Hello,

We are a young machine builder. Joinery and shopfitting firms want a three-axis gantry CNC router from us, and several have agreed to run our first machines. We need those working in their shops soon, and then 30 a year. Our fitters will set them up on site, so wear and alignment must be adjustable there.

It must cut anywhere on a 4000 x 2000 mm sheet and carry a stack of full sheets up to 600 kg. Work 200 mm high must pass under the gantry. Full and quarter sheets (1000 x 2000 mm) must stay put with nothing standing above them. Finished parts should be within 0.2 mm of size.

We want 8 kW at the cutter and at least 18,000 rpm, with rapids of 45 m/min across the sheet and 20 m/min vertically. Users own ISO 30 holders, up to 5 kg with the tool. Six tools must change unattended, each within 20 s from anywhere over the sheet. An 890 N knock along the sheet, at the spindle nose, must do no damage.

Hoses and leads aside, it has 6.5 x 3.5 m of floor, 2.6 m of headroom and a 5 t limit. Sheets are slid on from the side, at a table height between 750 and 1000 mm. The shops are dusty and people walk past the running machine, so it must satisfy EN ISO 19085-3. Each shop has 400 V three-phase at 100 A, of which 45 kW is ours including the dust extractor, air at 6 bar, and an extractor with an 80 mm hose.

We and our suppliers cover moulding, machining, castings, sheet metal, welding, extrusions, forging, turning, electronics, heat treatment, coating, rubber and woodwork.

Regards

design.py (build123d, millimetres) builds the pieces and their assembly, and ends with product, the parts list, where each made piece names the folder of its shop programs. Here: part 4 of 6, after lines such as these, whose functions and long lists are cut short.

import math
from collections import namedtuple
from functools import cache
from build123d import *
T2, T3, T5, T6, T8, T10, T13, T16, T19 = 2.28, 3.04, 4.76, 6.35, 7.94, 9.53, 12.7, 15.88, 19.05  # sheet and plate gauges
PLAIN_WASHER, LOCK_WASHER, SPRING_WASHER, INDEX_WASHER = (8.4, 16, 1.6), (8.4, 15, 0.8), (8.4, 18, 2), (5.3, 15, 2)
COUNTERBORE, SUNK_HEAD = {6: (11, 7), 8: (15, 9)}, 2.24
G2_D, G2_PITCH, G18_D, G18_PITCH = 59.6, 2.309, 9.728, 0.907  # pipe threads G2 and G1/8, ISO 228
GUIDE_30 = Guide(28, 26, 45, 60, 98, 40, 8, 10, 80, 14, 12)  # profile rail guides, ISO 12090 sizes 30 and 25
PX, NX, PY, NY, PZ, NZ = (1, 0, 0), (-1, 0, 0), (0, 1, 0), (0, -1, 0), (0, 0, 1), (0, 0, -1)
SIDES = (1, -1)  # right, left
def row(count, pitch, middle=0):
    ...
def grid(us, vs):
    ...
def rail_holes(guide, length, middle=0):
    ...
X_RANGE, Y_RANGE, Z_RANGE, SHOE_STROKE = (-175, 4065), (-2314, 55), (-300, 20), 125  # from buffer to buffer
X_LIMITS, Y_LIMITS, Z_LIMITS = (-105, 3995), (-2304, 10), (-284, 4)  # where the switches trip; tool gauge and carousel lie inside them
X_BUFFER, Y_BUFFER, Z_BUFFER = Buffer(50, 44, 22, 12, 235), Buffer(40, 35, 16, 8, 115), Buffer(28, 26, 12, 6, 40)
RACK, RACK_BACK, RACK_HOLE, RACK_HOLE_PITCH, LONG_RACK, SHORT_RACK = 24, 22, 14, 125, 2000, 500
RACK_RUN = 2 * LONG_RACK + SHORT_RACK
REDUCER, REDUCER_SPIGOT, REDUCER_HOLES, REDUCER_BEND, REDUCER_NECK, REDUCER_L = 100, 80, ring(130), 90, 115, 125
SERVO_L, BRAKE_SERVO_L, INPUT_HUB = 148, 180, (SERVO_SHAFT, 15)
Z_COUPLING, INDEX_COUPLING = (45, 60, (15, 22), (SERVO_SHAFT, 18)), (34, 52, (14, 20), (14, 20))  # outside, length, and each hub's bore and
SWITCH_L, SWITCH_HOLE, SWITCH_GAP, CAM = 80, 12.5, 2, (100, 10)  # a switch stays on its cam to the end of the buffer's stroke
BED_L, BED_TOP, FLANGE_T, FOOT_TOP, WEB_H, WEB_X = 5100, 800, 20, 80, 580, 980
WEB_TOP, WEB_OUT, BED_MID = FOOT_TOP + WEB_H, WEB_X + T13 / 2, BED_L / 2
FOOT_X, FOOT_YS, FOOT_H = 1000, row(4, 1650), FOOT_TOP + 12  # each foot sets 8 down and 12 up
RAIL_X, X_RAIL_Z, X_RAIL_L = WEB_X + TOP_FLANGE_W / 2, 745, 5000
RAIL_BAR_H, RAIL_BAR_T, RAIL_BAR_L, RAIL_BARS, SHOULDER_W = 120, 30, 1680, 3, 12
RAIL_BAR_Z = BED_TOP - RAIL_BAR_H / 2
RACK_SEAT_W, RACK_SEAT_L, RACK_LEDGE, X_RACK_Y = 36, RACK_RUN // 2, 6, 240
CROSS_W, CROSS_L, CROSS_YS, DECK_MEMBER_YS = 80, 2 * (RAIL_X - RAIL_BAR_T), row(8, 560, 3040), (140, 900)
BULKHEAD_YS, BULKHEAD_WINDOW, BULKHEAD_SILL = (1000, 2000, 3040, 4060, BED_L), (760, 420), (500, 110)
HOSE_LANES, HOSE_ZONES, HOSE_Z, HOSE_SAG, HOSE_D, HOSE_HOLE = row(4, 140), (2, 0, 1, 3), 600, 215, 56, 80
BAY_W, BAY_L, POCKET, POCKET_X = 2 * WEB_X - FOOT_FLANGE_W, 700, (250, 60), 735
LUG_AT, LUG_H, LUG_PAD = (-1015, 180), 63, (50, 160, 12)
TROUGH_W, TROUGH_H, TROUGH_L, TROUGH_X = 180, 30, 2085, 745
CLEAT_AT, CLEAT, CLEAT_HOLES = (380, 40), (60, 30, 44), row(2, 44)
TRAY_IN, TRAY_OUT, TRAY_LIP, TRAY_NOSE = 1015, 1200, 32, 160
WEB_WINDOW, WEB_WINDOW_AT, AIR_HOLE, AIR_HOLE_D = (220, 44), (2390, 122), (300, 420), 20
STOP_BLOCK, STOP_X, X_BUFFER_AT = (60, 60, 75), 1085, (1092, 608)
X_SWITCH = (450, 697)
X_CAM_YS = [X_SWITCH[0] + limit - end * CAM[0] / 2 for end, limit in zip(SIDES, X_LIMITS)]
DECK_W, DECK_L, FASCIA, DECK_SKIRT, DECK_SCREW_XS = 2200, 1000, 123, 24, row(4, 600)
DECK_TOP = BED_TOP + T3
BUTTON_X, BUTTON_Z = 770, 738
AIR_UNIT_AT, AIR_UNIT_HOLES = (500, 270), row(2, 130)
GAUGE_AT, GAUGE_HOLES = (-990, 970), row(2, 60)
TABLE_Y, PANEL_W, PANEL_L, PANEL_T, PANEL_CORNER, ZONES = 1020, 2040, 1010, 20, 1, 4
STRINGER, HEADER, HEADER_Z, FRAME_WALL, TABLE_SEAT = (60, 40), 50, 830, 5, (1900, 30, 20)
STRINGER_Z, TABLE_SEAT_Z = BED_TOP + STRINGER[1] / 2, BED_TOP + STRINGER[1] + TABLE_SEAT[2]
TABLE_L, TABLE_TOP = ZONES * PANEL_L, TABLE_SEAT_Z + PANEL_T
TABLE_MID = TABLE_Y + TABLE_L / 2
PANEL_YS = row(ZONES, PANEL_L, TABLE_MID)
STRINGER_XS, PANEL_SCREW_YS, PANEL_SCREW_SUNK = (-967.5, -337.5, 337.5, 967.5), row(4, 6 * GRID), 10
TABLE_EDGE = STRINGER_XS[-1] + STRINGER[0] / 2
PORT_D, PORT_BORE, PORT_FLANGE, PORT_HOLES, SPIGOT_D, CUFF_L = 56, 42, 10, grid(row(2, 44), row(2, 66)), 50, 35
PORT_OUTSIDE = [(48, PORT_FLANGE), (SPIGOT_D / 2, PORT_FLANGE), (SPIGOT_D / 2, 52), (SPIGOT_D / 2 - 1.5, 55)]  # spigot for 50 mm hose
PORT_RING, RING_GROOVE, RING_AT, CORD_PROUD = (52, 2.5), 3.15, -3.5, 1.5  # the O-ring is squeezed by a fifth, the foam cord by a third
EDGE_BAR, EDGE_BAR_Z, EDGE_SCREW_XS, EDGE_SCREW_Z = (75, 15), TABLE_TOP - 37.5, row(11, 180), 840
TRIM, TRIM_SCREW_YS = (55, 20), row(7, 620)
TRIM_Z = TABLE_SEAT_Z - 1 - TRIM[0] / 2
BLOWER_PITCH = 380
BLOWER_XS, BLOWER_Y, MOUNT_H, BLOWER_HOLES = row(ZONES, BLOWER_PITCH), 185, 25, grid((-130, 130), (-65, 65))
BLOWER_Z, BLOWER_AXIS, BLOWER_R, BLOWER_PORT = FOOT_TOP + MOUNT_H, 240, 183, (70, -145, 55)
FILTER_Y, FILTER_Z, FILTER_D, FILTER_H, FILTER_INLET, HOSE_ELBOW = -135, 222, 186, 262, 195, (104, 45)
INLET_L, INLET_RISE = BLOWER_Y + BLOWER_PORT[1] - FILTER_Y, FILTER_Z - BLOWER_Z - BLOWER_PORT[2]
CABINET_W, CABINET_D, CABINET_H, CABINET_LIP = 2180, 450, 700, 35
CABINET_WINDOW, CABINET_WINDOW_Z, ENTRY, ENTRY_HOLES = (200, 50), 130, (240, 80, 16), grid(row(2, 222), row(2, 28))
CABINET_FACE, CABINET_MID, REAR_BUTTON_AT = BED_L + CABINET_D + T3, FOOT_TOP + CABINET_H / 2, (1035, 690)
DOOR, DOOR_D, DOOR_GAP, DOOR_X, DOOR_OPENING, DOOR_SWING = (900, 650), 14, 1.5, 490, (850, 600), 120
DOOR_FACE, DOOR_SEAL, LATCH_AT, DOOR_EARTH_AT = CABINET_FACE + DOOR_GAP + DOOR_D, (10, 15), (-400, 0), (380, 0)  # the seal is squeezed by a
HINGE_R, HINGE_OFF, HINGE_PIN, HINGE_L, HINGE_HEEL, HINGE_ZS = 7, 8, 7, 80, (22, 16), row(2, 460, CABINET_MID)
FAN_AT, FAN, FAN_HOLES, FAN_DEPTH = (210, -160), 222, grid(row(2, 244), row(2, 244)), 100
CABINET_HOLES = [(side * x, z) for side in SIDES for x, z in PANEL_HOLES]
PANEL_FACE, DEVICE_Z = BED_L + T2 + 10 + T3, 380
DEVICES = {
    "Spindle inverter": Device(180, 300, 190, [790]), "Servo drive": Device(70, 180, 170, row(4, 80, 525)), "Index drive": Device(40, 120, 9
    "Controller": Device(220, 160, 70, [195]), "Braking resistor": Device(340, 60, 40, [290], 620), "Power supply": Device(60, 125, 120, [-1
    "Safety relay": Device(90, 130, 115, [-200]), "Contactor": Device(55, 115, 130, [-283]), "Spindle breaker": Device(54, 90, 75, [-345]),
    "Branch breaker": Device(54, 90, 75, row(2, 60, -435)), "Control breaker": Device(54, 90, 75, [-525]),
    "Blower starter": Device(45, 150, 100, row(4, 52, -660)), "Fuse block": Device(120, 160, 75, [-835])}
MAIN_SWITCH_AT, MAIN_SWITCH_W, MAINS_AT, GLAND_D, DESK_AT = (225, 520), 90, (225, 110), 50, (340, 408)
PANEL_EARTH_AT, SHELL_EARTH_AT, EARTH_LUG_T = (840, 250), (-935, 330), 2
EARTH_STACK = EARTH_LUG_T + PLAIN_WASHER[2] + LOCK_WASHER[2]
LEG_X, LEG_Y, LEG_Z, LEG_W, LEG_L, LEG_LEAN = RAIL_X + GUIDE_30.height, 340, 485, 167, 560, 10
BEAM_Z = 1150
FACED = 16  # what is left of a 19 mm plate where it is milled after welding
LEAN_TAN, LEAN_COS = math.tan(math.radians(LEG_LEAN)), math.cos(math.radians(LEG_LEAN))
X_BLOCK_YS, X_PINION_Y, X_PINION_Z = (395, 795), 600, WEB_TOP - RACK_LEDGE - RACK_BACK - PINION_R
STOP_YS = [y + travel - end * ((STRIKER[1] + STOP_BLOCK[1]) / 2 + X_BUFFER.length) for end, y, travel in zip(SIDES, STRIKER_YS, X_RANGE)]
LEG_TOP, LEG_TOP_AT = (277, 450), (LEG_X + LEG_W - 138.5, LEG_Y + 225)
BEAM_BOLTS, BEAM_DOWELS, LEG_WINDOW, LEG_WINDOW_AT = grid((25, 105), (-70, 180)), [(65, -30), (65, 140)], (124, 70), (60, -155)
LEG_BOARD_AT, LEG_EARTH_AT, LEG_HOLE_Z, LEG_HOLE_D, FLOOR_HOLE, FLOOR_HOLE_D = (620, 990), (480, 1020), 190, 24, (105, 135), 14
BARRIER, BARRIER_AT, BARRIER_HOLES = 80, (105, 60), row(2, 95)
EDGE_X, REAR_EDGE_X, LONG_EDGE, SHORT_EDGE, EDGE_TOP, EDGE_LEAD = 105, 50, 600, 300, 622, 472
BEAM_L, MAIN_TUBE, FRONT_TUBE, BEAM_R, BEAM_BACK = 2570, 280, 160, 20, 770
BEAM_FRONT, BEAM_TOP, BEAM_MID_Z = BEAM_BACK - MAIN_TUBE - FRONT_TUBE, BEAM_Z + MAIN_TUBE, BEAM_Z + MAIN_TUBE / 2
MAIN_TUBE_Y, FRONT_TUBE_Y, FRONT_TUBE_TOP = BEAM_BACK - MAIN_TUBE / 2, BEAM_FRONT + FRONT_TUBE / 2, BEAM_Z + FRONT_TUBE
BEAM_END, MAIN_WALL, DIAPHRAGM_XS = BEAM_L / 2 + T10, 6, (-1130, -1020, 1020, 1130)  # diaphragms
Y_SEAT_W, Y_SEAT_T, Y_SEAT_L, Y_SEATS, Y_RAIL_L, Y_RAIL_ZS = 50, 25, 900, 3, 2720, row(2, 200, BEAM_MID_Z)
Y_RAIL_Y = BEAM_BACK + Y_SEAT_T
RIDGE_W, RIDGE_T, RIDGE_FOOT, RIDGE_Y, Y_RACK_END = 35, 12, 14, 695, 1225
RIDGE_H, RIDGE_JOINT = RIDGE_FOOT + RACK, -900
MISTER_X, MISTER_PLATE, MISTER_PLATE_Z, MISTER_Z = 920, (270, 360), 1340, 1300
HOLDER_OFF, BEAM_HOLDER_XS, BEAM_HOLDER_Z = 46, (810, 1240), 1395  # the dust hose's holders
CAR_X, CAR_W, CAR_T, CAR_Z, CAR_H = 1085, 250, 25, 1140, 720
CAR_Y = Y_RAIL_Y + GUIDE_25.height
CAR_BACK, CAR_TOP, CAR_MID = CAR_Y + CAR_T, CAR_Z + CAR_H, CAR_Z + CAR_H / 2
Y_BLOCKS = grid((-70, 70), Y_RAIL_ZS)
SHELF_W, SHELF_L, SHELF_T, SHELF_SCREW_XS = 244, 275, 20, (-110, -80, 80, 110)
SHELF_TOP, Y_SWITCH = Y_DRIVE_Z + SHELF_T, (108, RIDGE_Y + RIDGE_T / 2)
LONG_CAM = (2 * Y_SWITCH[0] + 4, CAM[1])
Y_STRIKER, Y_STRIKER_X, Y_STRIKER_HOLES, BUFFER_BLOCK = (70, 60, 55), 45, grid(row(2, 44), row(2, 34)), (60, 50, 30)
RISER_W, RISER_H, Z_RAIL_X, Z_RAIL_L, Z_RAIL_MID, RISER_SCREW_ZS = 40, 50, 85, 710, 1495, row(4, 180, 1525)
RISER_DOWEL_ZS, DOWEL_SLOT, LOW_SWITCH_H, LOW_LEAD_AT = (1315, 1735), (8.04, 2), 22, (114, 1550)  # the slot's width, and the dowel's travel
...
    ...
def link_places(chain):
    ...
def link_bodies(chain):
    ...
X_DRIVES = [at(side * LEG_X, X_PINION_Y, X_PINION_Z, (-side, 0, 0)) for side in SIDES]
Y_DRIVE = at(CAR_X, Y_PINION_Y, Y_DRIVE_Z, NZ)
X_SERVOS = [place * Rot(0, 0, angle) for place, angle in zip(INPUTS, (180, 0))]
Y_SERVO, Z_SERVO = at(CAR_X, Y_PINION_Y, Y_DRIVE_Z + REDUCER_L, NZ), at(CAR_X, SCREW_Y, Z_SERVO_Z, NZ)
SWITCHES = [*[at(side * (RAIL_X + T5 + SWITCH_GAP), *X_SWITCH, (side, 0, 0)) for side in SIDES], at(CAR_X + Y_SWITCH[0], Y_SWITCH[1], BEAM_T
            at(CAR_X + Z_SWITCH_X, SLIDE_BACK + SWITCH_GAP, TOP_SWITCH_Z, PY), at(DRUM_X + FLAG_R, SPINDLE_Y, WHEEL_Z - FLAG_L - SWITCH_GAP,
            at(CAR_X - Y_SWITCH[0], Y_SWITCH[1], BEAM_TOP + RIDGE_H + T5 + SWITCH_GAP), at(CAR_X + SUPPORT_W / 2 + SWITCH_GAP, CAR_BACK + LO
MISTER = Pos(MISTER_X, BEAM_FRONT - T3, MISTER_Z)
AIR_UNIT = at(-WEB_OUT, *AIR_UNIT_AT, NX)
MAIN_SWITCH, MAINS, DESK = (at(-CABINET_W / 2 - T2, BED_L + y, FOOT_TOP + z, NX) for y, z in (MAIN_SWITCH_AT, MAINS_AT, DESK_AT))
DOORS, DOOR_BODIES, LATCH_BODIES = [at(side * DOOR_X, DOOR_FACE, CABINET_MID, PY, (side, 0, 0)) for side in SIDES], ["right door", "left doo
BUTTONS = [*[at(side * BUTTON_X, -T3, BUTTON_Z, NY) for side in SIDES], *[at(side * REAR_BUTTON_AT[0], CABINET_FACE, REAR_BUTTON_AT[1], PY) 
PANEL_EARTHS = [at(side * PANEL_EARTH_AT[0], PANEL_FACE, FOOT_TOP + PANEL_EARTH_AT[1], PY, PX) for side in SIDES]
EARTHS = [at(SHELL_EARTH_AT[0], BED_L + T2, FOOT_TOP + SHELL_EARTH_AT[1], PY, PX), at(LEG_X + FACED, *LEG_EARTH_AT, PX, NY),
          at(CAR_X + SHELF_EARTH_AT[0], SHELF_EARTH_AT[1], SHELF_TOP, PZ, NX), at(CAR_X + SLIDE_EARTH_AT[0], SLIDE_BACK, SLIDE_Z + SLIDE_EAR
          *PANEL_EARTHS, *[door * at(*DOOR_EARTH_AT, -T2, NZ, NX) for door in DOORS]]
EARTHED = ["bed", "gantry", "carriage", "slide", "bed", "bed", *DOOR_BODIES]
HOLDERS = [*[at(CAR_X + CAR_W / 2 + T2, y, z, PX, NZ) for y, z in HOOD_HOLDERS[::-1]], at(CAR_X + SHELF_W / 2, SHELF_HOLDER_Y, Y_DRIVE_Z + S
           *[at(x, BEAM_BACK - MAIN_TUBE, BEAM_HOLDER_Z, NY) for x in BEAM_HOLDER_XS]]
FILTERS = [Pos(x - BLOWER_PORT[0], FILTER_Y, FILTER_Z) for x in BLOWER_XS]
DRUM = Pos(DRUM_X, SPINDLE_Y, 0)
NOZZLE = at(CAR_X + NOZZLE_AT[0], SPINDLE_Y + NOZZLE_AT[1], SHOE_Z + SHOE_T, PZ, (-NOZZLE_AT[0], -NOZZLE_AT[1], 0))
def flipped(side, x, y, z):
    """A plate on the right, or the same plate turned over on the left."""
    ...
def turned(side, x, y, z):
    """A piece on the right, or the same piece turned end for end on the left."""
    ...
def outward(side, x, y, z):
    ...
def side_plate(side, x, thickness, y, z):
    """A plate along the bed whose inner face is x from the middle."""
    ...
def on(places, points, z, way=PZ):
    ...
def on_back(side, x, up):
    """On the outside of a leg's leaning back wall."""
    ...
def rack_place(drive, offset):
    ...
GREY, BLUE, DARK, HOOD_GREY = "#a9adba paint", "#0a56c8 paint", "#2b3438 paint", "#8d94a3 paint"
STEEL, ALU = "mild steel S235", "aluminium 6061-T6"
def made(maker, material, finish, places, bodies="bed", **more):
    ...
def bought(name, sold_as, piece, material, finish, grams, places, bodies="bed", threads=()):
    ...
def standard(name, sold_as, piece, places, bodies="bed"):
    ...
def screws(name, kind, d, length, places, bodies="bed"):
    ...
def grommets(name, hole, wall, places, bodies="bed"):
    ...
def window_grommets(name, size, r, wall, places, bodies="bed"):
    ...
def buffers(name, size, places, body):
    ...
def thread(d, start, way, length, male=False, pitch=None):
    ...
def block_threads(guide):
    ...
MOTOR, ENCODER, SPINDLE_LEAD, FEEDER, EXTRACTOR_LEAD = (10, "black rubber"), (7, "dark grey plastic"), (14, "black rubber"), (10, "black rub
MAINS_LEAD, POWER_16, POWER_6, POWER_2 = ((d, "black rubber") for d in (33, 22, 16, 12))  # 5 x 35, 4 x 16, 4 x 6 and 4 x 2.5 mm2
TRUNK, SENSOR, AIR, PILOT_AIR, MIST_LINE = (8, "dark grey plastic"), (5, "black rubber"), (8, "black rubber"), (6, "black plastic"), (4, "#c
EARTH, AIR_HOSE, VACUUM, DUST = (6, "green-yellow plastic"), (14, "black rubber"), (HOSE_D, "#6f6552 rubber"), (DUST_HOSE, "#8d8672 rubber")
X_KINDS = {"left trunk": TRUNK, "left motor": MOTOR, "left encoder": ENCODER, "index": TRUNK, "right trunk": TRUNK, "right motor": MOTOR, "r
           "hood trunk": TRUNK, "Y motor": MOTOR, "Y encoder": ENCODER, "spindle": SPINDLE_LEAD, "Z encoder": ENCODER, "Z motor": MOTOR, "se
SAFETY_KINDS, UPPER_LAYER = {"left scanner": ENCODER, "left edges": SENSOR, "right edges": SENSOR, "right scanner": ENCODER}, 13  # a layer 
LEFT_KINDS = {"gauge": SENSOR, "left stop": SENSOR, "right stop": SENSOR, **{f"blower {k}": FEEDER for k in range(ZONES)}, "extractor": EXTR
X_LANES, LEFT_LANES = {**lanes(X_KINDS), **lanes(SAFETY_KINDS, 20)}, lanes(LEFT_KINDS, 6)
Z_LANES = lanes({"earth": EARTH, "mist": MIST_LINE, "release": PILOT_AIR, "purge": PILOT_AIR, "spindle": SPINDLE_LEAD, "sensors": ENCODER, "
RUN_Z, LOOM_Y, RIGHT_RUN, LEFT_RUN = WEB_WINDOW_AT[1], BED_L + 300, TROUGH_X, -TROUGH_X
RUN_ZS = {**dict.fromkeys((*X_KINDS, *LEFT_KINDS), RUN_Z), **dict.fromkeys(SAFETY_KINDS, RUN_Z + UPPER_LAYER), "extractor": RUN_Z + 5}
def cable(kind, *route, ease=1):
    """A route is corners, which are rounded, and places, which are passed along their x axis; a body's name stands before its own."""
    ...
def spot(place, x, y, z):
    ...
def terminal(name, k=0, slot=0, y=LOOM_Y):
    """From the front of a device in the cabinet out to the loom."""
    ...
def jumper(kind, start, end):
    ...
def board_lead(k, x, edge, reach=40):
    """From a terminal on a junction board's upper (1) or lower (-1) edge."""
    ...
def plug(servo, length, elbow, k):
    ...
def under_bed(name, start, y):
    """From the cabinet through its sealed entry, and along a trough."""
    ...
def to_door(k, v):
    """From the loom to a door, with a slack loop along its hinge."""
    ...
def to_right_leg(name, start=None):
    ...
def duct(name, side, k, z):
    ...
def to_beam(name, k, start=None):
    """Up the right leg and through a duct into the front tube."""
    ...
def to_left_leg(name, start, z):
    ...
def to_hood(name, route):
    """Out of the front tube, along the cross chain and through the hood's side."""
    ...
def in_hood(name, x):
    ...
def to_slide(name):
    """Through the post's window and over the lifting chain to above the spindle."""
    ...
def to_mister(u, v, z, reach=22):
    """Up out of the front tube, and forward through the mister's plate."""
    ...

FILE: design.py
def drive_cables():
    top, cables = NOSE_Z + SPINDLE_L + 12, []
    for k, (kind, word) in enumerate(((MOTOR, "motor"), (ENCODER, "encoder"))):
        right, left = (plug(servo, SERVO_L, False, k) for servo in X_SERVOS)
        route = to_right_leg(f"right {word}", ("Servo drive", 0, k))
        cables += [cable(kind, *route, (route[-1][0], right[0].Y, route[-1][2]), *right), cable(kind, *to_left_leg(f"left {word}", ("Servo drive", 1, k), LEG_BOARD_AT[1]), *left)]
        for n, (axis, servo, length) in enumerate((("Y", Y_SERVO, SERVO_L), ("Z", Z_SERVO, BRAKE_SERVO_L)), 2):
            name, end = f"{axis} {word}", plug(servo, length, True, k)
            cables.append(cable(kind, *to_hood(name, to_beam(name, 1, ("Servo drive", n, k))), in_hood(name, end[0].X - CAR_X), *end))
    x, hole_z = -LEG_X - EDGE_X + 4, LEG_Z + LEG_HOLE_Z * LEAN_COS
    return [*cables,
            *[cable(kind, *to_hood(name, to_beam(name, 1, start)), in_hood(name, Z_LANES[name]), *to_slide(name), (CAR_X + Z_LANES[name], SPINDLE_Y, top))
              for kind, name, start in ((SPINDLE_LEAD, "spindle", ("Spindle inverter",)), (ENCODER, "sensors", ("Controller", 0, 3)))],
            cable(TRUNK, *to_left_leg("index", ("Index drive",), LEG_BOARD_AT[1] + 50), (x, 720, LEG_BOARD_AT[1] + 50), (x, 720, hole_z), (x, 940, hole_z),
                  (x, SPINDLE_Y, STAY_Z - 165), (DRUM_X + 42, SPINDLE_Y, STAY_Z - 165))]


def safety_cables():
    """Each scanner, each leg's chain of edges and each stop button has a cable of its own to the safety relay."""
    cables, lead_z, inside_z = [], LEG_Z + EDGE_LEAD, LEG_Z + 90
    for k, (side, hand) in enumerate(zip(SIDES, ("right", "left"))):
        edge_x, floor_x, floor_y = side * (LEG_X + EDGE_X), side * (LEG_X + FLOOR_HOLE[0]), LEG_Y + FLOOR_HOLE[1]
        scanner, edges = (to_right_leg(name, start) if side > 0 else to_left_leg(name, start, lead_z + 60)
                          for name, start in ((f"{hand} scanner", ("Safety relay", 0, 5)), (f"{hand} edges", ("Safety relay", 0, 6))))
        if side > 0:
            scanner, edges = ([*route, (route[-1][0], LEG_Y + 45, route[-1][2]), (route[-1][0], LEG_Y + 60, inside_z)] for route in (scanner, edges))
        rear, stop = [spot(on_back(side, REAR_EDGE_X, EDGE_LEAD), 0, 3, z) for z in (-40, 0)], under_bed(f"{hand} stop", ("Safety relay", 0, 0), 800)
        cables += [cable(ENCODER, *scanner, (floor_x, floor_y, inside_z), (floor_x, floor_y, LEG_Z - 30), (floor_x, LEG_Y + BARRIER_AT[1] + BARRIER / 2, LEG_Z - 30)),
                   cable(SENSOR, *edges, (edge_x, LEG_Y + 40, lead_z - 3), (edge_x, LEG_Y, lead_z - 3)),
                   cable(SENSOR, "gantry", (edge_x, LEG_Y, lead_z + 3), (edge_x, 700, lead_z + 3), *rear),
                   cable(SENSOR, *stop, (stop[-1][0], 800, 650), *[(side * BUTTON_X, y, 650) for y in (760, 80)], *[spot(BUTTONS[k], 0, 0, -T3 - z) for z in (80, 55)]),
                   cable(SENSOR, *terminal("Safety relay", 0, 1), *[spot(BUTTONS[k + 2], 0, 0, z) for z in (LOOM_Y - CABINET_FACE, -T3 - 55)])]
    drum_edge = DRUM * Rot(0, 0, DRUM_EDGE_ARC[0] + 3) * Pos(DRUM_R + 6, 0, DRUM_EDGE_Z - DRUM_EDGE / 2)
    return [*cables, cable(SENSOR, "gantry", *[spot(on_back(-1, REAR_EDGE_X, EDGE_LEAD), 0, -3, z) for z in (0, -40)],
                           *[spot(on_back(-1, EDGE_X, LEG_HOLE_Z), 0, 7, z) for z in (-50, 280)], *[spot(drum_edge, 0, 0, z) for z in (-40, 0)])]

def control_cables():
    tails = [[spot(place, 0, 0, SWITCH_L + z) for z in (32, 8)] for place in SWITCHES]
    cables = [cable(SENSOR, "gantry", *board_lead(k, INPUT_XS[0], -1), (tails[k][0].X, X_SWITCH[0] - 10, 900), *tails[k]) for k in (0, 1)]
    right, left, hood = (board_lead(k, TRUNK_X, 1, 50)[::-1] for k in range(3))
    route, x, hole_z = to_right_leg("right trunk", ("Controller", 0, 0)), -LEG_X - EDGE_X - 4, LEG_Z + LEG_HOLE_Z * LEAN_COS
    low_x, low_z = CAR_X + LOW_LEAD_AT[0], LOW_LEAD_AT[1]
    return [*cables,
            cable(TRUNK, *route, (route[-1][0], LEG_Y + 45, route[-1][2]), (right[0].X, LEG_Y + 45, right[0].Z), *right),
            cable(TRUNK, *to_left_leg("left trunk", ("Controller", 0, 1), left[0].Z), *left),
            cable(TRUNK, *to_hood("hood trunk", to_beam("hood trunk", 1, ("Controller", 0, 2))), in_hood("hood trunk", TRUNK_X), *hood),
            cable(SENSOR, "gantry", *board_lead(1, INPUT_XS[3], -1), (x, 740, 920), (x, 740, hole_z), (x, 940, hole_z), (tails[4][0].X, SPINDLE_Y, hole_z), tails[4][1]),
            cable(SENSOR, "carriage", *board_lead(2, INPUT_XS[3], -1, 25), (tails[2][0].X, hood[0].Y, tails[2][0].Z), *tails[2]),
            cable(SENSOR, "carriage", *board_lead(2, INPUT_XS[0], -1, 25), (tails[5][0].X, hood[0].Y, tails[5][0].Z), *tails[5]),
            cable(SENSOR, "carriage", *board_lead(2, INPUT_XS[2], -1), (low_x, VALVE_Y + 30, 1570), (low_x, VALVE_Y + 30, 1620), (low_x, 760, 1620), (low_x, 790, low_z),
                  *[(low_x, tails[6][0].Y, z) for z in (low_z, 1420)], (tails[6][0].X, tails[6][0].Y, 1370), *tails[6]),
            cable(SENSOR, "carriage", *board_lead(2, INPUT_XS[2], -1), (CAR_X + 110, VALVE_Y + 30, 1570), *[(CAR_X + 110, y, Z_SERVO_Z + 5) for y in (VALVE_Y + 30, tails[3][0].Y)], *tails[3]),
            cable(SENSOR, "carriage", *board_lead(2, INPUT_XS[1], -1, HOOD_BOARD_Z - TERMINAL_Y - SHELF_TOP - 12), (CAR_X + INPUT_XS[1], VALVE_Y + 18, SHELF_TOP + 18)),
            *[cable(SENSOR, "carriage", *board_lead(2, u, 1, 25), (CAR_X + v, VALVE_Y + 10, HOOD_BOARD_Z + TERMINAL_Y + 19), (CAR_X + v, VALVE_Y + 10, VALVE_TOP)) for u, v in zip(OUTPUT_XS, VALVE_XS)],
            cable(SENSOR, "gantry", *board_lead(0, OUTPUT_XS[0], 1, 30), duct("mist valve", 1, 0, 1050), duct("mist valve", 1, 0, FRONT_TUBE_TOP - 30),
                  *to_mister(13, 4, FRONT_TUBE_TOP - 30), spot(MISTER, 47, -53, 100)),
            cable(SENSOR, *under_bed("gauge", ("Controller", 0, 5), GAUGE_AT[1]), (LEFT_RUN + LEFT_LANES["gauge"], GAUGE_AT[1], RAIL_BAR_Z), (*GAUGE_AT, RAIL_BAR_Z), (*GAUGE_AT, DECK_TOP)),
            cable(SENSOR, *terminal("Power supply", 0, 4), *to_door(1, 0), *[spot(DOORS[1], u, FAN_AT[1], -20) for u in (DOOR_EARTH_AT[0], FAN_AT[0] + FAN / 2)]),
            *[jumper(SENSOR, ("Power supply", 0, 5), (name, 0, 4)) for name in ("Controller", "Safety relay")], jumper(SENSOR, ("Safety relay", 0, 3), ("Contactor", 0, 3)),
            *[jumper(SENSOR, ("Safety relay", 0, 2), (name, k, 4)) for name in ("Spindle inverter", "Servo drive", "Index drive") for k in range(len(DEVICES[name].xs))],
            jumper(SENSOR, ("Controller", 0, 8), ("Safety relay", 0, 3)), cable(TRUNK, spot(DESK, 0, 0, -20), *terminal("Controller", 0, 6, DESK.position.Y)[::-1]),
            *[jumper(SENSOR, ("Controller", 0, 7), (name, k, 5)) for name in ("Spindle inverter", "Servo drive", "Index drive", "Blower starter") for k in range(len(DEVICES[name].xs))]]


def power_cables():
    switch = [spot(MAIN_SWITCH, 0, v, -T2 - w) for v, w in ((-MAIN_SWITCH_W / 2, 35), (0, 55), (0, 160))]
    floor, cleat_z = MAINS_LEAD[0] / 2 - MAINS.position.Z, FOOT_TOP + CLEAT[2] / 2
    return [cable(MAINS_LEAD, *[spot(MAINS, 0, v, w) for v, w in ((floor, 700), (floor, 330), (0, 150), (0, -130), (200, -130), (290, -37))], switch[0]),
            cable(MAINS_LEAD, *switch[1:], (switch[2].X, LOOM_Y + 50, switch[2].Z), *terminal("Fuse block", 0, 7, LOOM_Y + 50)[::-1]),
            jumper(POWER_16, ("Fuse block", 0, 0.5), ("Contactor", 0, 0.5)), jumper(POWER_6, ("Fuse block", 0, 3), ("Control breaker",)),
            jumper(FEEDER, ("Control breaker", 0, 3), ("Power supply",)),
            *[jumper(POWER_6, ("Contactor", 0, 2), end) for end in (("Spindle breaker",), ("Branch breaker", 0), ("Branch breaker", 1))],
            jumper(POWER_6, ("Spindle breaker", 0, 3), ("Spindle inverter", 0, 3)), jumper(POWER_2, ("Spindle inverter", 0, 17), ("Braking resistor",)),
            *[jumper(POWER_2, ("Branch breaker", 1, 3), ("Servo drive", k, 3)) for k in range(4)],
            *[jumper(POWER_6, ("Fuse block", 0, 4.5), ("Blower starter", k, 7)) for k in range(ZONES)],
            *[cable(FEEDER, *under_bed(f"blower {k}", ("Blower starter", k), 900), (x, 780, 590), *[(x, BLOWER_Y + 20, z) for z in (590, BLOWER_Z + BLOWER_AXIS + 138)]) for k, x in enumerate(BLOWER_XS)],
            cable(EXTRACTOR_LEAD, *under_bed("extractor", ("Branch breaker", 0, 3), 850), (CLEAT_AT[0], 850, cleat_z), (CLEAT_AT[0], -30, cleat_z), (470, -150, 11),
                  *[Pos(x, y, 11) * Rot(0, 0, a) for x, y, a in ((800, -270, -25), (1300, -400, 0), (1800, -100, 60), (1950, 500, 85))])]  # to the dust extractor


def earth_cables():
    """From the earth bar to shell and bed, to both panels and both doors, and from stud to stud along the chains."""
    tails = [[spot(place, 0, v, 4.5) for v in (28, 56 if body == "slide" else 90)] for place, body in zip(EARTHS, EARTHED)]
    (leg, shelf, slide), route = tails[1:4], to_right_leg("earth", ("Fuse block", 0, 2))
    bar = [[(x - 50, y, z) for x, y, z in terminal("Fuse block", 0, k)] for k in range(len(EARTHS))]
    return [*[cable(EARTH, *bar[k], (tails[k][1].X, LOOM_Y, tails[k][1].Z), *tails[k][::-1]) for k, body in enumerate(EARTHED) if body == "bed"],
            *[cable(EARTH, *bar[6 + k], *to_door(k, 120), *tails[6 + k][::-1]) for k in (0, 1)],
            cable(EARTH, *route, (route[-1][0], LEG_EARTH_AT[0], route[-1][2]), (route[-1][0], LEG_EARTH_AT[0], 840), *leg[::-1]),
            cable(EARTH, "gantry", *to_hood("earth", [*leg, duct("earth", 1, 1, leg[1].Z), duct("earth", 1, 1, BEAM_Z + 85)]), in_hood("earth", -60), (CAR_X - 60, 480, 1600), *shelf[::-1]),
            cable(EARTH, "carriage", *shelf, (CAR_X + Z_LANES["earth"], VALVE_Y, POST_WINDOW_Z - 15), *to_slide("earth"), (slide[1].X, SPINDLE_Y - 40, slide[1].Z), *slide[::-1])]


def hoses():
    lines = []
    for x, gap, track, zone in zip(BLOWER_XS, (-900, *row(ZONES - 1, BLOWER_PITCH)), HOSE_LANES, HOSE_ZONES):
        mouth, y, z = x - BLOWER_PORT[0] - sum(HOSE_ELBOW), PANEL_YS[zone], FILTER_Z + FILTER_INLET
        lines.append(cable(VACUUM, (mouth, FILTER_Y + 90, z), (mouth, 40, z), (gap, 280, HOSE_SAG), (gap, 500, HOSE_SAG), (track, 860, HOSE_Z), (track, y - 400, HOSE_Z), (0, y, HOSE_Z),
                           (0, y, TABLE_TOP - PANEL_T - PORT_OUTSIDE[-1][1])))
    air_y, air_x, run_x = WEB_WINDOW_AT[0] + X_LANES["air"], spot(AIR_UNIT, 0, 0, 38).X, LEFT_RUN - 75
    supply = [spot(AIR_UNIT, -72, 0, 38), spot(AIR_UNIT, -110, 0, 38), spot(AIR_UNIT, -110, -70, 8), (-WEB_OUT - 8, AIR_HOLE[0], AIR_UNIT_AT[1] - 70), (-WEB_OUT - 28, *AIR_HOLE),
              (40 - WEB_X, *AIR_HOLE), (40 - WEB_X, 750, AIR_HOLE[1]), (40 - WEB_X, 750, RUN_Z), (run_x, 880, RUN_Z),
              (run_x, air_y - 200, RUN_Z), (run_x, air_y, RUN_Z + 50), (0, air_y, RUN_Z), *to_beam("air", 1)]
    regulator = [(CAR_X + REGULATOR_AT[0] + u, HOOD_Y + T2 + REGULATOR_PORT, REGULATOR_AT[1]) for u in (-100, -21, 21, 45)]
    mist = [spot(MISTER, 8, -52, 60), *to_mister(-13, 4, FRONT_TUBE_TOP - 45)[::-1]]
    feed, onward = ([*to_mister(u, -9, supply[-1][2], 60), spot(MISTER, u - 14, -60, 50)] for u in (5, -5))
    eyes = [holder * Pos(0, 0, HOLDER_OFF) for holder in HOLDERS]
    hose_x = eyes[0].position.X
    manifold = [(CAR_X + u, VALVE_Y, SHELF_TOP + 18) for u in (85, 46, -46, -75)]
    nozzle, window_z = [spot(NOZZLE, u, 0, 6) for u in (-30, -6)], POST_WINDOW_Z - 15
    mist_top = Vector(nozzle[0].X, nozzle[0].Y, NOSE_Z + SPINDLE_L + 30)
    bow = [mist_top + (0, SHOE_STROKE, -60), "shoe", nozzle[0] + (0, SHOE_STROKE, 60)]  # the mist line's slack for the shoe's stroke

    def pilot(name, k, v):
        return ["carriage", *[(CAR_X + VALVE_XS[k], VALVE_Y + v, z) for z in (VALVE_TOP, window_z)], *to_slide(name)]

    return [*lines,
            cable(AIR_HOSE, spot(AIR_UNIT, 72, 0, 38), (air_x, 350, AIR_UNIT_AT[1]), (-1120, 300, 130), (-1160, 420, 7), (-1170, 700, 7), (-1450, 740, 7), (-1490, 400, 7), (-1370, 110, 7), (-1130, 70, 7), ease=8),
            cable(AIR, *supply, *feed),
            cable(AIR, "gantry", *to_hood("air", onward[::-1]), in_hood("air", 85), (*in_hood("air", 85)[:2], REGULATOR_AT[1]), *manifold[:2]),
            cable(PILOT_AIR, "carriage", *manifold[2:], *regulator[:2]),
            cable(PILOT_AIR, "carriage", *regulator[2:], (regulator[3][0], FRONT_TUBE_Y, REGULATOR_AT[1]), (CAR_X + Z_LANES["purge"], VALVE_Y - 40, window_z), *to_slide("purge"),
                  (CAR_X + Z_LANES["purge"], SPINDLE_Y, NOSE_Z + SPINDLE_L + 12)),
            cable(PILOT_AIR, *pilot("release", 0, -8), (CAR_X + Z_LANES["release"], SPINDLE_Y, NOSE_Z + SPINDLE_L + 12)),
            *[cable(PILOT_AIR, *pilot(name, k, -8), *[(CAR_X + LIFT_X, LIFT_Y + v, z) for z in (NOSE_Z + SPINDLE_L + 20, LIFT_Z + LIFT[2] + 14)])
              for name, k, v in zip(("lower", "raise"), (1, 2), LIFT_PORTS)],
            cable(MIST_LINE, "gantry", *to_hood("mist", mist), in_hood("mist", Z_LANES["mist"]), *to_slide("mist"), mist_top, *bow, *nozzle),
            # The dust hose is a self-retracting stretch hose, 4 to 1, that takes up all three travels between its holders. From carriage to beam 700 of it
            # draws out to 2000 along the main tube's top, behind the cross chain. Its tail runs on to an extractor beside the bed's middle
            cable(DUST, "shoe", (CAR_X, SPINDLE_Y + DUST_AT, SHOE_Z + STUB_H), (CAR_X, SPINDLE_Y + DUST_AT, 1560), "carriage", *[(hose_x, y, 2110) for y in (1330, eyes[0].position.Y)],
                  *eyes[:2], at(hose_x, 760, eyes[2].position.Z, PZ, NY), eyes[2] * Pos(10, 0), at(hose_x - 10, 490, 1486, PZ, (-1, -2, 0)),
                  "gantry", at(685, 476, 1473, PX, (0, -2, -1)), *eyes[3:], (1640, 445, BEAM_HOLDER_Z), (1640, 445, 960),
                  (1400, 620, 760), (1700, 820, 700), (2100, 560, 430), (2350, 200, DUST_HOSE / 2), (2350, -100, DUST_HOSE / 2))]


if __name__ == "__main__":
    CAP, BUTTON, SUNK = "ISO4762", "ISO7380", "ISO10642"
    GUIDE_X, GUIDE_Y, GUIDE_Z = (f"profile rail guide size {size}, {length} long, two preloaded ball blocks" for size, length in ((30, X_RAIL_L), (25, Y_RAIL_L), (25, Z_RAIL_L)))
    RACK_SET = "helical rack and pinion set, module 2, 30 teeth, hardened and ground"
    ANGLE_GEAR, STRAIGHT_GEAR = "right-angle planetary reducer 10:1, size 100, square output flange, clamping input hub", "planetary reducer 10:1, size 100, square output flange, clamping input hub"
    X_MOTOR, Y_MOTOR, Z_MOTOR = (f"AC servo motor 400 V 850 W 5.4 N m with 17-bit encoder, {extra}" for extra in ("straight plugs", "angled plugs", "angled plugs and 24 V holding brake"))
    BALL_SCREW, THRUST = "ball screw 25 x 10 with flange nut, ends machined", "sealed angular contact ball bearing 7204"
    MOTOR_SPINDLE = "spindle motor 380 V 9 kW 24000 rpm, ISO 30, with 24 V fan, drawbar, air seal, clamp sensors and thermistors"
    LIFTER, INDEXER = f"guided air cylinder 20 x {SHOE_STROKE}", "brushless planetary gear motor 24 V 60 W 100:1, backlash 3 arcmin, with encoder and holding brake"
    INLET_FILTER, MIST = "vacuum inlet filter G2 with toggle clips", "mist lubricator 6 l with 24 V valve"
    STOP, ISOLATOR, SERVICE = "latching mushroom head 22 mm, twist to release", "main switch 400 V 100 A", "air filter regulator with fine filter and shut-off valve, 1 MPa"
    HINGE, LATCH = f"weld-on cabinet hinge {HINGE_L} with loose pin and {DOOR_SWING} degree stop", "quarter-turn cabinet latch, square key, self-holding, IP65"

    centre = [(0, 0)]
    x_rails = [outward(side, RAIL_X, BED_MID, X_RAIL_Z) for side in SIDES]
    x_blocks = [at(side * RAIL_X, y, X_RAIL_Z, (side, 0, 0), nipple) for side in SIDES for y, nipple in zip(X_BLOCK_YS, (NY, PY))]
    y_rails, y_blocks = [at(0, Y_RAIL_Y, z, PY) for z in Y_RAIL_ZS], [at(CAR_X + x, Y_RAIL_Y, z, PY, (x, 0, 0)) for x, z in Y_BLOCKS]
    z_rails, z_blocks = [at(CAR_X + x, Z_RAIL_Y, Z_RAIL_MID, PY, PZ) for x in (-Z_RAIL_X, Z_RAIL_X)], [at(CAR_X + x, Z_RAIL_Y, z, PY, PZ) for x, z in Z_BLOCKS]
    long_racks = [*[rack_place(drive, -side * (X_RACK_Y + LONG_RACK * (k + 0.5) - X_PINION_Y)) for side, drive in zip(SIDES, X_DRIVES) for k in (0, 1)],
                  rack_place(Y_DRIVE, Y_RACK_END - LONG_RACK / 2 - CAR_X)]
    short_racks = [*[rack_place(drive, -side * (X_RACK_Y + RACK_RUN - SHORT_RACK / 2 - X_PINION_Y)) for side, drive in zip(SIDES, X_DRIVES)],
                   rack_place(Y_DRIVE, Y_RACK_END - LONG_RACK - SHORT_RACK / 2 - CAR_X)]
    rack_screws = [on([rack], grid(row(length // RACK_HOLE_PITCH, RACK_HOLE_PITCH), [-RACK_HOLE]), RACK - COUNTERBORE[6][1])
                   for racks, length in ((long_racks[:4], LONG_RACK), (short_racks, SHORT_RACK), (long_racks[4:], LONG_RACK)) for rack in racks]
    feet = [Pos(side * FOOT_X, BED_MID + y, 0) for side in SIDES for y in FOOT_YS]
    stops = [turned(side, STOP_X, y, WEB_TOP) for side in SIDES for y in STOP_YS]
    panels = [Pos(0, y, TABLE_TOP) for y in PANEL_YS]
    edge_bars = [at(0, TABLE_Y, EDGE_BAR_Z, NY), at(0, TABLE_Y + TABLE_L, EDGE_BAR_Z, PY)]
    trims = [outward(side, TABLE_EDGE, TABLE_MID, TRIM_Z) for side in SIDES]
    blowers = [Pos(x, BLOWER_Y, BLOWER_Z) for x in BLOWER_XS]
    spigot_ends = [*on(panels, centre, -PANEL_T - PORT_OUTSIDE[-1][1], NZ), *[place * at(-sum(HOSE_ELBOW), 90, FILTER_INLET, PY, PZ) for place in FILTERS]]
    stub = Pos(CAR_X, SPINDLE_Y + DUST_AT, SHOE_Z)
    troughs = [Pos(x, BED_L - k * TROUGH_L, BULKHEAD_SILL[1]) for x, k in ((RIGHT_RUN, 1), (LEFT_RUN, 2), (LEFT_RUN, 1))]
    entries = [at(side * TROUGH_X, BED_L + T2, CABINET_WINDOW_Z, PY) for side in SIDES]
    right_ways, left_ways = ([(offsets[name], RUN_ZS[name], d) for name, (d, _) in kinds.items() if name != "air"]
                             for offsets, kinds in ((X_LANES, {**X_KINDS, **SAFETY_KINDS}), (LEFT_LANES, LEFT_KINDS)))
    hinges = [flipped(side, DOOR_X + DOOR[0] / 2 + HINGE_OFF, CABINET_FACE + HINGE_OFF, z) for side in SIDES for z in HINGE_ZS]
    louvres, latches = on(DOORS, [FAN_AT], 0), on(DOORS, [LATCH_AT], 0)
    devices = {name: [at(x, PANEL_FACE, unit.z, PY) for x in unit.xs] for name, unit in DEVICES.items()}
    device_holes = [p for name, places in devices.items() for p in on(places, [(0, -10), (0, DEVICES[name].height + 10)], 0)]
    front_walls = [at(side * LEG_X, LEG_Y + T13 / 2, LEG_Z, (0, -side, 0)) for side in SIDES]
    edge_lengths = (SHORT_EDGE, *3 * [LONG_EDGE])
    edges = [*[at(side * (LEG_X + EDGE_X), LEG_Y, LEG_Z + EDGE_TOP - length / 2, NY) for side, length in zip(SIDES, edge_lengths)],
             *[on_back(side, REAR_EDGE_X, EDGE_TOP - LONG_EDGE / 2) for side in SIDES]]
    jacks = [at(side * (LEG_X + REDUCER_BEND), X_PINION_Y, 0) for side in SIDES]
    beam_bolts = [at(side * (LEG_TOP_AT[0] + u), LEG_TOP_AT[1] + v, BEAM_Z - 2 * FACED, NZ) for side in SIDES for u, v in BEAM_BOLTS]
    barriers = [at(side * (LEG_X + BARRIER_AT[0]), LEG_Y + BARRIER_AT[1], LEG_Z, NZ) for side in SIDES]
    y_stops = [at(CAR_X + Y_STRIKER_X + travel + side * (Y_STRIKER[0] / 2 + Y_BUFFER.length), BEAM_BACK + BUFFER_BLOCK[0] / 2, BEAM_MID_Z, (-side, 0, 0))
               for side, travel in zip(SIDES, Y_RANGE[::-1])]
    y_striker = at(CAR_X + Y_STRIKER_X, CAR_Y, BEAM_MID_Z, NY)
    box_caps = [at(BOX_X, BOX_Y, BOX_Z + BOX[1] / 2, NY), at(BOX_X, BOX_Y + BOX_L, BOX_Z + BOX[1] / 2, PY)]
    neck, handle = DRUM * Pos(0, 0, LID_Z + T8) * Rot(0, 0, NECK_VENT_ANGLE), at(LEDGE_AT[0], *HANDLE_AT, NX)
    screw_axis, ball_nut, nose = Pos(CAR_X, SCREW_Y, 0), at(CAR_X, SCREW_Y, NUT_Z, NZ, NX), Pos(CAR_X, SPINDLE_Y, NOSE_Z)
    slide, lift = at(CAR_X, SLIDE_BACK, SLIDE_Z, NY), Pos(CAR_X + LIFT_X, LIFT_Y, LIFT_Z)
    thrust_bearings, hub_bearings = [screw_axis * Pos(0, 0, THRUST_Z + k * THRUST_BEARING[3]) for k in (0, 1)], [DRUM * Pos(0, 0, z) for z in HUB_BEARING_ZS]
    pockets = [DRUM * Rot(0, 0, 360 * k / POCKETS) * Pos(POCKET_R, 0, 0) for k in range(POCKETS)]
    arm_flange, regulator = at(-BEAM_END, *ARM_AT, NX), at(CAR_X + REGULATOR_AT[0], HOOD_Y + T2, REGULATOR_AT[1], NY)
    mister_plate, switch_tab = at(MISTER_X, BEAM_FRONT, MISTER_PLATE_Z, NY), at(CAR_X + Z_SWITCH_X, TAB_Y, TAB_Z, PY)
    hood_lugs = [at(CAR_X - CAR_W / 2, HOOD_Y + y, HOOD_Z + z, NX) for y, z in HOOD_LUGS]
    z_coupling, index_coupling = screw_axis * Pos(0, 0, THRUST_Z + SCREW_END - Z_COUPLING[2][1]), DRUM * Pos(0, 0, STAY_Z + 18) * Rot(0, 0, -30)
    switch_walls = [*[(outward(side, LEG_X + FACED, *X_SWITCH), T19) for side in SIDES], (at(CAR_X + Y_SWITCH[0], Y_SWITCH[1], SHELF_TOP), SHELF_T),
                    (switch_tab * Pos(0, TOP_SWITCH_Z - TAB_Z, T6), T6), (DRUM * at(FLAG_R, 0, STAY_Z, NZ), T6), (at(CAR_X - Y_SWITCH[0], Y_SWITCH[1], SHELF_TOP), SHELF_T)]
    switch_on = ["gantry", "gantry", "carriage", "carriage", "gantry", "carriage", "carriage"]
    switch_nuts = [*[p for face, wall in switch_walls for p in (face, face * at(0, 0, -wall, NZ))], at(CAR_X + Z_RAIL_X + RISER_W / 2, CAR_BACK + LOW_SWITCH_H, LOW_SWITCH_Z, PX)]
    dowels = {"carriage": [*[at(CAR_X + x, CAR_BACK, z, PY) for x, z in CAR_DOWELS], *on([screw_axis], MOTOR_DOWELS, CAR_TOP)],
              "slide": on([slide], [TRAM_PIVOT], 0, NZ), "gantry": on([arm_flange], ARM_DOWELS, -1)}

    def device(name, sold_as, finish, grams, material="PC-ABS V0"):
        return bought(name, sold_as, make_device(*DEVICES[name][:3]), material, finish, grams, devices[name])

    def chain_part(chain, part, piece, grams, places, bodies):
        sold_as = f"energy chain {chain.width} x {chain.height}, pitch {chain.pitch}, R{chain.radius}, with strain-relief end brackets"
        return bought(f"{chain.axis} chain {part}", sold_as, piece, "PA6-GF30", "#1c2226 plastic", grams, places, bodies)

    def links(chain, grams):
        return chain_part(chain, "link", make_chain_link(chain), grams, link_places(chain), link_bodies(chain))

    def bracket(chain, moving, grams):
        return chain_part(chain, "tow bracket" if moving else "anchor", make_chain_bracket(chain, moving), grams, chain_end(chain, moving), chain.moves if moving else chain.on)

    assembly = Compound(children=[
        *made(make_foot_flange, STEEL, GREY, [turned(side, WEB_X, BED_MID, FOOT_TOP) for side in SIDES]),  # Foot flange
        *made(make_right_web, STEEL, GREY, at(WEB_X, 0, FOOT_TOP, PX)),  # Right web
        *made(make_left_web, STEEL, GREY, at(-WEB_X, 0, FOOT_TOP, PX)),  # Left web
        *made(make_web, STEEL, GREY, [at(side * WEB_X, BED_MID, FOOT_TOP, PX) for side in SIDES]),  # Web
        *made(make_top_flange, STEEL, GREY, [turned(side, WEB_X, BED_MID, WEB_TOP) for side in SIDES]),  # Top flange
        *made(make_rail_bar, STEEL, GREY, [outward(side, RAIL_X, y, RAIL_BAR_Z) for side in SIDES for y in row(RAIL_BARS, RAIL_BAR_L, BED_MID)]),  # Rail bar
        *made(make_rack_seat, STEEL, GREY, [outward(side, RAIL_X - RACK, y, WEB_TOP - RACK_LEDGE - RACK / 2) for side in SIDES for y in row(2, RACK_SEAT_L, X_RACK_Y + RACK_RUN / 2)]),  # Rack seat
        *made(make_cross_member, STEEL, GREY, [Pos(0, y, RAIL_BAR_Z) for y in CROSS_YS]),  # Cross member
        *made(make_deck_member, STEEL, GREY, [Pos(0, y, RAIL_BAR_Z) for y in DECK_MEMBER_YS]),  # Deck member
        *made(make_bay_wall, STEEL, DARK, at(0, BULKHEAD_YS[0], FOOT_TOP, NY)),  # Bay wall
        *made(make_bulkhead, STEEL, GREY, [at(0, y, FOOT_TOP, NY) for y in BULKHEAD_YS[1:-1]]),  # Bulkhead
        *made(make_end_bulkhead, STEEL, GREY, at(0, BED_L, FOOT_TOP, NY)),  # End bulkhead
        *made(make_bay_floor, STEEL, GREY, Pos(0, 0, FOOT_TOP)),  # Bay floor
        *made(make_fork_pocket, STEEL, GREY, [Pos(side * POCKET_X, BAY_L / 2, FOOT_TOP - T8 - POCKET[1] / 2) for side in SIDES]),  # Fork pocket

        *made(make_lug_pad, STEEL, GREY, Pos(LUG_AT[0] - T16 / 2, LUG_AT[1], FOOT_TOP)),  # Lug pad
        *made(make_lashing_lug, STEEL, GREY, at(*LUG_AT, FOOT_TOP + LUG_PAD[2] + LUG_H, NX)),  # Lashing lug
        *made(make_cable_trough, STEEL, GREY, troughs),  # Cable trough
        *bought("Trough edging", "self-gripping rubber edge clip strip for 2 mm sheet", make_edging(), "rubber EPDM", "black rubber", 12, troughs[:2]),  # Trough edging
        *bought("Cable cleat", "cable clamp 22", make_cleat(EXTRACTOR_LEAD[0]), "PA6-GF30", "black plastic", 70, Pos(*CLEAT_AT, FOOT_TOP)),  # Cable cleat
        *screws("Cleat screw", CAP, 6, 45, on([Pos(*CLEAT_AT, FOOT_TOP)], grid(CLEAT_HOLES, [0]), CLEAT[2] - COUNTERBORE[6][1])),  # Cleat screw
        *made(make_front_tray, STEEL, GREY, Pos(TRAY_IN, 0, FOOT_TOP)),  # Front tray
        *made(make_chain_tray, STEEL, GREY, Pos(TRAY_IN, BED_MID, FOOT_TOP)),  # Chain tray
        *made(make_stringer, STEEL, GREY, [Pos(x, TABLE_MID, STRINGER_Z) for x in STRINGER_XS[1:3]]),  # Stringer
        *made(make_edge_stringer, STEEL, GREY, [turned(side, STRINGER_XS[-1], TABLE_MID, STRINGER_Z) for side in SIDES]),  # Edge stringer
        *made(make_header, STEEL, GREY, [turned(end, 0, TABLE_MID - end * (TABLE_L - HEADER) / 2, HEADER_Z) for end in SIDES]),  # Header
        *made(make_table_seat, STEEL, GREY, [at(x, y, TABLE_SEAT_Z, PZ, PY) for x, y in grid(STRINGER_XS, row(2, 2 * PANEL_L, TABLE_MID))]),  # Table seat
        *made(make_switch_cam, STEEL, "steel", [*[outward(side, RAIL_X, y, X_SWITCH[1]) for side in SIDES for y in X_CAM_YS],
                                               Pos(CAR_X + Y_SWITCH[0] + Y_LIMITS[1] + CAM[0] / 2, Y_SWITCH[1], BEAM_TOP + RIDGE_H)], [*4 * ["bed"], "gantry"]),  # Switch cam
        *made(make_long_switch_cam, STEEL, "steel", Pos(CAR_X + Y_SWITCH[0] + Y_LIMITS[0] - LONG_CAM[0] / 2, Y_SWITCH[1], BEAM_TOP + RIDGE_H), "gantry"),  # Long switch cam
        *bought("Foot", "levelling foot M20 with floor plate", make_foot(), "steel", "zinc steel", 3000, feet, threads=[thread(20, (0, 0, 42), PZ, FOOT_H - 42, True)]),  # Foot
        *standard("Foot nut", "ISO4035 M20", make_nut(20, 30, 10), on(feet, centre, FOOT_TOP - FLANGE_T - 10)),  # Foot nut
        *bought("X rail", GUIDE_X, make_rail(GUIDE_30, X_RAIL_L), "steel", "steel", 22400, x_rails),  # X rail
        *bought("X block", GUIDE_X, make_ball_block(GUIDE_30), "steel", "steel", 880, x_blocks, "gantry", block_threads(GUIDE_30)),  # X block
        *screws("X rail screw", CAP, 8, 30, on(x_rails, grid(rail_holes(GUIDE_30, X_RAIL_L), [0]), GUIDE_30.rail_h - GUIDE_30.sink)),  # X rail screw
        *bought("Long rack", RACK_SET, make_rack(LONG_RACK), "steel", "steel", 8200, long_racks, ["bed"] * 4 + ["gantry"]),  # Long rack
        *bought("Short rack", RACK_SET, make_rack(SHORT_RACK), "steel", "steel", 2050, short_racks, ["bed", "bed", "gantry"]),  # Short rack
        *screws("X rack screw", CAP, 6, 30, sum(rack_screws[:6], [])),  # X rack screw
        *screws("Y rack screw", CAP, 6, 25, sum(rack_screws[6:], []), "gantry"),  # Y rack screw
        *made(make_stop_block, STEEL, GREY, stops),  # Stop block
        *buffers("Buffer", X_BUFFER, [at(side * X_BUFFER_AT[0], y + end * STOP_BLOCK[1] / 2, X_BUFFER_AT[1], (0, end, 0)) for side in SIDES for end, y in zip(SIDES, STOP_YS)], "bed"),  # Buffer
        *buffers("Y buffer", Y_BUFFER, y_stops, "gantry"),  # Y buffer
        *buffers("Z buffer", Z_BUFFER, [*on([ball_nut], Z_BUFFERS, -NUT_H, NZ), *on([ball_nut], Z_BUFFERS, 0)], "slide"),  # Z buffer

        *made(make_end_deck, STEEL, "#b9c0cc paint", Pos(0, 0, DECK_TOP)),  # End deck
        *screws("Deck screw", BUTTON, 5, 10, [at(x, y, DECK_TOP) for x, y in grid(DECK_SCREW_XS, DECK_MEMBER_YS)]),  # Deck screw
        *bought("Stop button", STOP, make_button_collar(), "PA6", "#e8c520 plastic", 40, BUTTONS, threads=[thread(22, (0, 0, 0), NZ, 16, True, 1)]),  # Stop button
        *bought("Stop button head", STOP, make_button_head(), "PA6", "#c0281e plastic", 15, BUTTONS),  # Stop button head
        *bought("Stop contacts", "emergency stop switch block 24 V, two NC contacts, with ring nut", make_contact_block(40, T3), "PA6", "black plastic", 40, BUTTONS, threads=[thread(22, (0, 0, -T3), NZ, 15, pitch=1)]),  # Stop contacts
        *bought("Tool gauge", "tool length sensor 24 V", make_tool_gauge(), "steel", "steel", 450, Pos(*GAUGE_AT, DECK_TOP)),  # Tool gauge
        *screws("Gauge screw", CAP, 5, 12, on([Pos(*GAUGE_AT, DECK_TOP)], grid(GAUGE_HOLES, [0]), 6)),  # Gauge screw
        *standard("Gauge nut", "CLINCH M5", make_clinch_nut(5), on([Pos(*GAUGE_AT, DECK_TOP)], grid(GAUGE_HOLES, [0]), -T3, NZ)),  # Gauge nut
        *made(make_table_panel, ALU, "aluminium", panels),  # Table panel
        *screws("Panel screw", CAP, 6, 20, on(panels, grid(STRINGER_XS, PANEL_SCREW_YS), -PANEL_SCREW_SUNK)),  # Panel screw
        *bought("Seal cord", "foam rubber sealing cord 5 x 4.5", make_seal_cord(), "foam", "black rubber", 50, panels),  # Seal cord
        *made(make_zone_port, ALU, "aluminium", on(panels, centre, -PANEL_T, NZ)),  # Zone port
        *standard("Port ring", "ORING {}x{}".format(*PORT_RING), make_o_ring(*PORT_RING), on(panels, centre, -PANEL_T - RING_AT)),  # Port ring
        *screws("Port screw", CAP, 6, 20, on(panels, PORT_HOLES, -PANEL_T - PORT_FLANGE, NZ)),  # Port screw
        *made(make_edge_bar, ALU, "#39444c paint", edge_bars),  # Edge bar
        *screws("Edge bar screw", CAP, 6, 25, on(edge_bars, grid(EDGE_SCREW_XS, [EDGE_SCREW_Z - EDGE_BAR_Z]), EDGE_BAR[1])),  # Edge bar screw
        *made(make_side_trim, ALU, "aluminium", trims),  # Side trim
        *screws("Trim screw", SUNK, 6, 30, on(trims, grid(TRIM_SCREW_YS, [STRINGER_Z - TRIM_Z]), TRIM[1])),  # Trim screw

        *bought("Rubber mount", "rubber mount 40 x 25, M8 stud and socket", make_rubber_mount(), "rubber NR", "black rubber", 70, on(blowers, BLOWER_HOLES, -MOUNT_H),
                threads=[thread(8, (0, 0, 0), NZ, 7, True), thread(8, (0, 0, MOUNT_H), NZ, 10)]),  # Rubber mount
        *bought("Blower", "side channel blower 400 V 3 kW, 260 m3/h, 28 kPa", make_blower(), "aluminium", "#4a5258 paint", 38000, blowers,
                threads=[thread(G2_D, (side * BLOWER_PORT[0], *BLOWER_PORT[1:]), PY, 22, pitch=G2_PITCH) for side in SIDES]),  # Blower
        *bought("Blower washer", "conical lock washer DIN 6796 8.4", make_sleeve(*SPRING_WASHER), "spring steel", "zinc steel", 3, on(blowers, BLOWER_HOLES, 5)),  # Blower washer
        *screws("Blower screw", CAP, 8, 16, on(blowers, BLOWER_HOLES, 5 + SPRING_WASHER[2])),  # Blower screw
        *bought("Inlet bend", "union bend G2 with vacuum relief valve", make_inlet_bend(), "PVC", "#7f8a90 plastic", 700, [b * at(-BLOWER_PORT[0], *BLOWER_PORT[1:], NY, PZ) for b in blowers],
                threads=[thread(G2_D, (0, 0, 0), NZ, 18, True, G2_PITCH), thread(G2_D, (INLET_RISE, 0, INLET_L), NX, 18, pitch=G2_PITCH)]),  # Inlet bend
        *bought("Exhaust", "metal exhaust silencer G2, for 150 C", make_exhaust(), "aluminium", "#a4b0b8 paint", 1000, [b * at(*BLOWER_PORT, NY) for b in blowers], threads=[thread(G2_D, (0, 0, 0), NZ, 18, True, G2_PITCH)]),  # Exhaust
        *bought("Filter", INLET_FILTER, make_filter(), "steel", "#161d22 paint", 2000, FILTERS,
                threads=[thread(G2_D, (0, 0, 0), NZ, 16, True, G2_PITCH), thread(G2_D, (-HOSE_ELBOW[0], 0, FILTER_INLET), PX, 13, pitch=G2_PITCH)]),  # Filter
        *bought("Filter element", INLET_FILTER, make_filter_element(), "card", "white plastic", 350, FILTERS),  # Filter element
        *bought("Filter lid", INLET_FILTER, make_filter_lid(), "steel", "#232d35 paint", 450, on(FILTERS, centre, FILTER_H)),  # Filter lid
        *bought("Filter clip", INLET_FILTER, make_filter_clip(), "steel", "zinc steel", 25, [place * Pos(0, 0, FILTER_H) * Rot(0, 0, a) for place in FILTERS for a in row(3, 120, 10)]),  # Filter clip
        *bought("Hose elbow", "hose elbow G2 x 50", make_hose_elbow(), "PVC", "#7f8a90 plastic", 250, [place * at(-HOSE_ELBOW[0], 0, FILTER_INLET, NX, PY) for place in FILTERS],
                threads=[thread(G2_D, (0, 0, 0), NZ, 12, True, G2_PITCH)]),  # Hose elbow
        *bought("Hose cuff", f"vacuum hose cuff {SPIGOT_D}", make_sleeve(SPIGOT_D, HOSE_D, CUFF_L), "rubber EPDM", VACUUM[1], 20, on(spigot_ends, centre, -CUFF_L)),  # Hose cuff
        *bought("Hose clamp", "worm-drive hose clip DIN 3017 40-60", make_hose_clamp(HOSE_D), "steel", "zinc steel", 30, on(spigot_ends, centre, -CUFF_L / 2)),  # Hose clamp
        *grommets("Air", AIR_HOLE_D, T13, at(-WEB_OUT, *AIR_HOLE, NX)),  # Air grommet
        *window_grommets("Web", WEB_WINDOW, 15, T13, at(WEB_OUT, *WEB_WINDOW_AT, PX)),  # Web grommet
        *grommets("Hose", HOSE_HOLE, T6, [at(x, y - T6, HOSE_Z, NY) for x, zone in zip(HOSE_LANES, HOSE_ZONES) for y in BULKHEAD_YS[:zone + 1]]),  # Hose grommet
        *bought("Air unit", SERVICE, make_air_unit(), "aluminium", "#aab6bd paint", 900, AIR_UNIT),  # Air unit
        *bought("Air knob", SERVICE, make_air_knob(), "PA6", "#1a6fa8 plastic", 40, AIR_UNIT * at(22, 25, 38, PY)),  # Air knob
        *screws("Air unit screw", CAP, 6, 12, on([AIR_UNIT], grid(AIR_UNIT_HOLES, [30]), 3)),  # Air unit screw

        *made(make_cabinet_shell, STEEL, HOOD_GREY, Pos(0, BED_L, FOOT_TOP)),  # Cabinet shell
        *made(make_cabinet_side, STEEL, HOOD_GREY, side_plate(1, CABINET_W / 2, T2, BED_L, FOOT_TOP)),  # Cabinet side
        *made(make_switch_side, STEEL, HOOD_GREY, side_plate(-1, CABINET_W / 2, T2, BED_L, FOOT_TOP)),  # Switch side
        *made(make_cabinet_front, STEEL, HOOD_GREY, at(0, CABINET_FACE, CABINET_MID, PY)),  # Cabinet front
        *made(make_panel_spacer, ALU, "aluminium", [at(x, BED_L + T2, FOOT_TOP + z, PY) for x, z in CABINET_HOLES]),  # Panel spacer
        *made(make_mounting_panel, "galvanised steel DX51D", "zinc steel", at(0, PANEL_FACE, FOOT_TOP, NY)),  # Mounting panel
        *made(make_drive_panel, "galvanised steel DX51D", "zinc steel", at(0, PANEL_FACE, FOOT_TOP, NY)),  # Drive panel
        *screws("Cabinet screw", CAP, 8, 25, [at(x, PANEL_FACE, FOOT_TOP + z, PY) for x, z in CABINET_HOLES]),  # Cabinet screw
        *bought("Right cable entry", f"split cable gland frame IP54 with gasket, {len(right_ways)} grommets", make_cable_entry(right_ways), "PA6-GF30 V0", "black plastic", 300, entries[0]),  # Right cable entry
        *bought("Left cable entry", f"split cable gland frame IP54 with gasket, {len(left_ways)} grommets", make_cable_entry(left_ways), "PA6-GF30 V0", "black plastic", 300, entries[1]),  # Left cable entry
        *screws("Entry screw", CAP, 5, 25, on(entries, ENTRY_HOLES, ENTRY[2])),  # Entry screw
        *standard("Entry nut", "CLINCH M5", make_clinch_nut(5), on(entries, ENTRY_HOLES, -T2, NZ)),  # Entry nut
        *bought("Earth lug", "ring terminal M8 for 16 mm2", make_earth_lug(), "copper", "zinc steel", 9, EARTHS, EARTHED),  # Earth lug
        *standard("Earth washer", "ISO7089 M8", make_sleeve(*PLAIN_WASHER), on(EARTHS, centre, EARTH_LUG_T), EARTHED),  # Earth washer
        *bought("Toothed lock washer", "toothed lock washer DIN 6798 A 8.4", make_sleeve(*LOCK_WASHER), "spring steel", "zinc steel", 0.8,
                on(EARTHS, centre, EARTH_LUG_T + PLAIN_WASHER[2]), EARTHED),  # Toothed lock washer
        *screws("Earth screw", CAP, 8, 16, on(EARTHS[:6], centre, EARTH_STACK), EARTHED[:6]),  # Earth screw
        *bought("Earth stud", "weld stud ISO 13918 M8 x 16", make_weld_stud(), "steel", "copper", 6, EARTHS[6:], DOOR_BODIES, [thread(8, (0, 0, 1), PZ, 15, True)]),  # Earth stud
        *standard("Earth nut", "ISO4032 M8", make_nut(8, 13, 6.8), [*on(PANEL_EARTHS, centre, -T3, NZ), *on(EARTHS[6:], centre, EARTH_STACK)], EARTHED[4:]),  # Earth nut
        *device("Spindle inverter", "frequency inverter 400 V 11 kW 25 A, fan-cooled heat sink, with brake chopper and safe torque off", "dark grey plastic", 6500, "aluminium"),  # Spindle inverter
        *device("Braking resistor", "aluminium-clad braking resistor 50 ohm, 12 kJ a stop, with thermal switch", "aluminium", 1400, "aluminium"),  # Braking resistor
        *device("Servo drive", "servo drive 400 V 1 kW, 3.5 A, 10 A peak, with braking resistor, safe torque off and brake output", "black plastic", 1700, "aluminium"),  # Servo drive
        *device("Index drive", "brushless motor driver 24 V 8 A with brake output", "black plastic", 400),  # Index drive
        *device("Controller", "five-axis CNC controller 24 V with isolated inputs and outputs", "dark grey plastic", 1500),  # Controller
        *device("Power supply", "power supply 400 V to 24 V 20 A with fused outputs", "aluminium", 1200),  # Power supply
        *device("Safety relay", "modular safety relay 24 V, PL e, six two-channel and two 8k2 edge inputs, delayed contacts", "#e8c520 plastic", 700),  # Safety relay
        *device("Contactor", "contactor 400 V 65 A, 24 V coil", "light grey plastic", 1000),  # Contactor
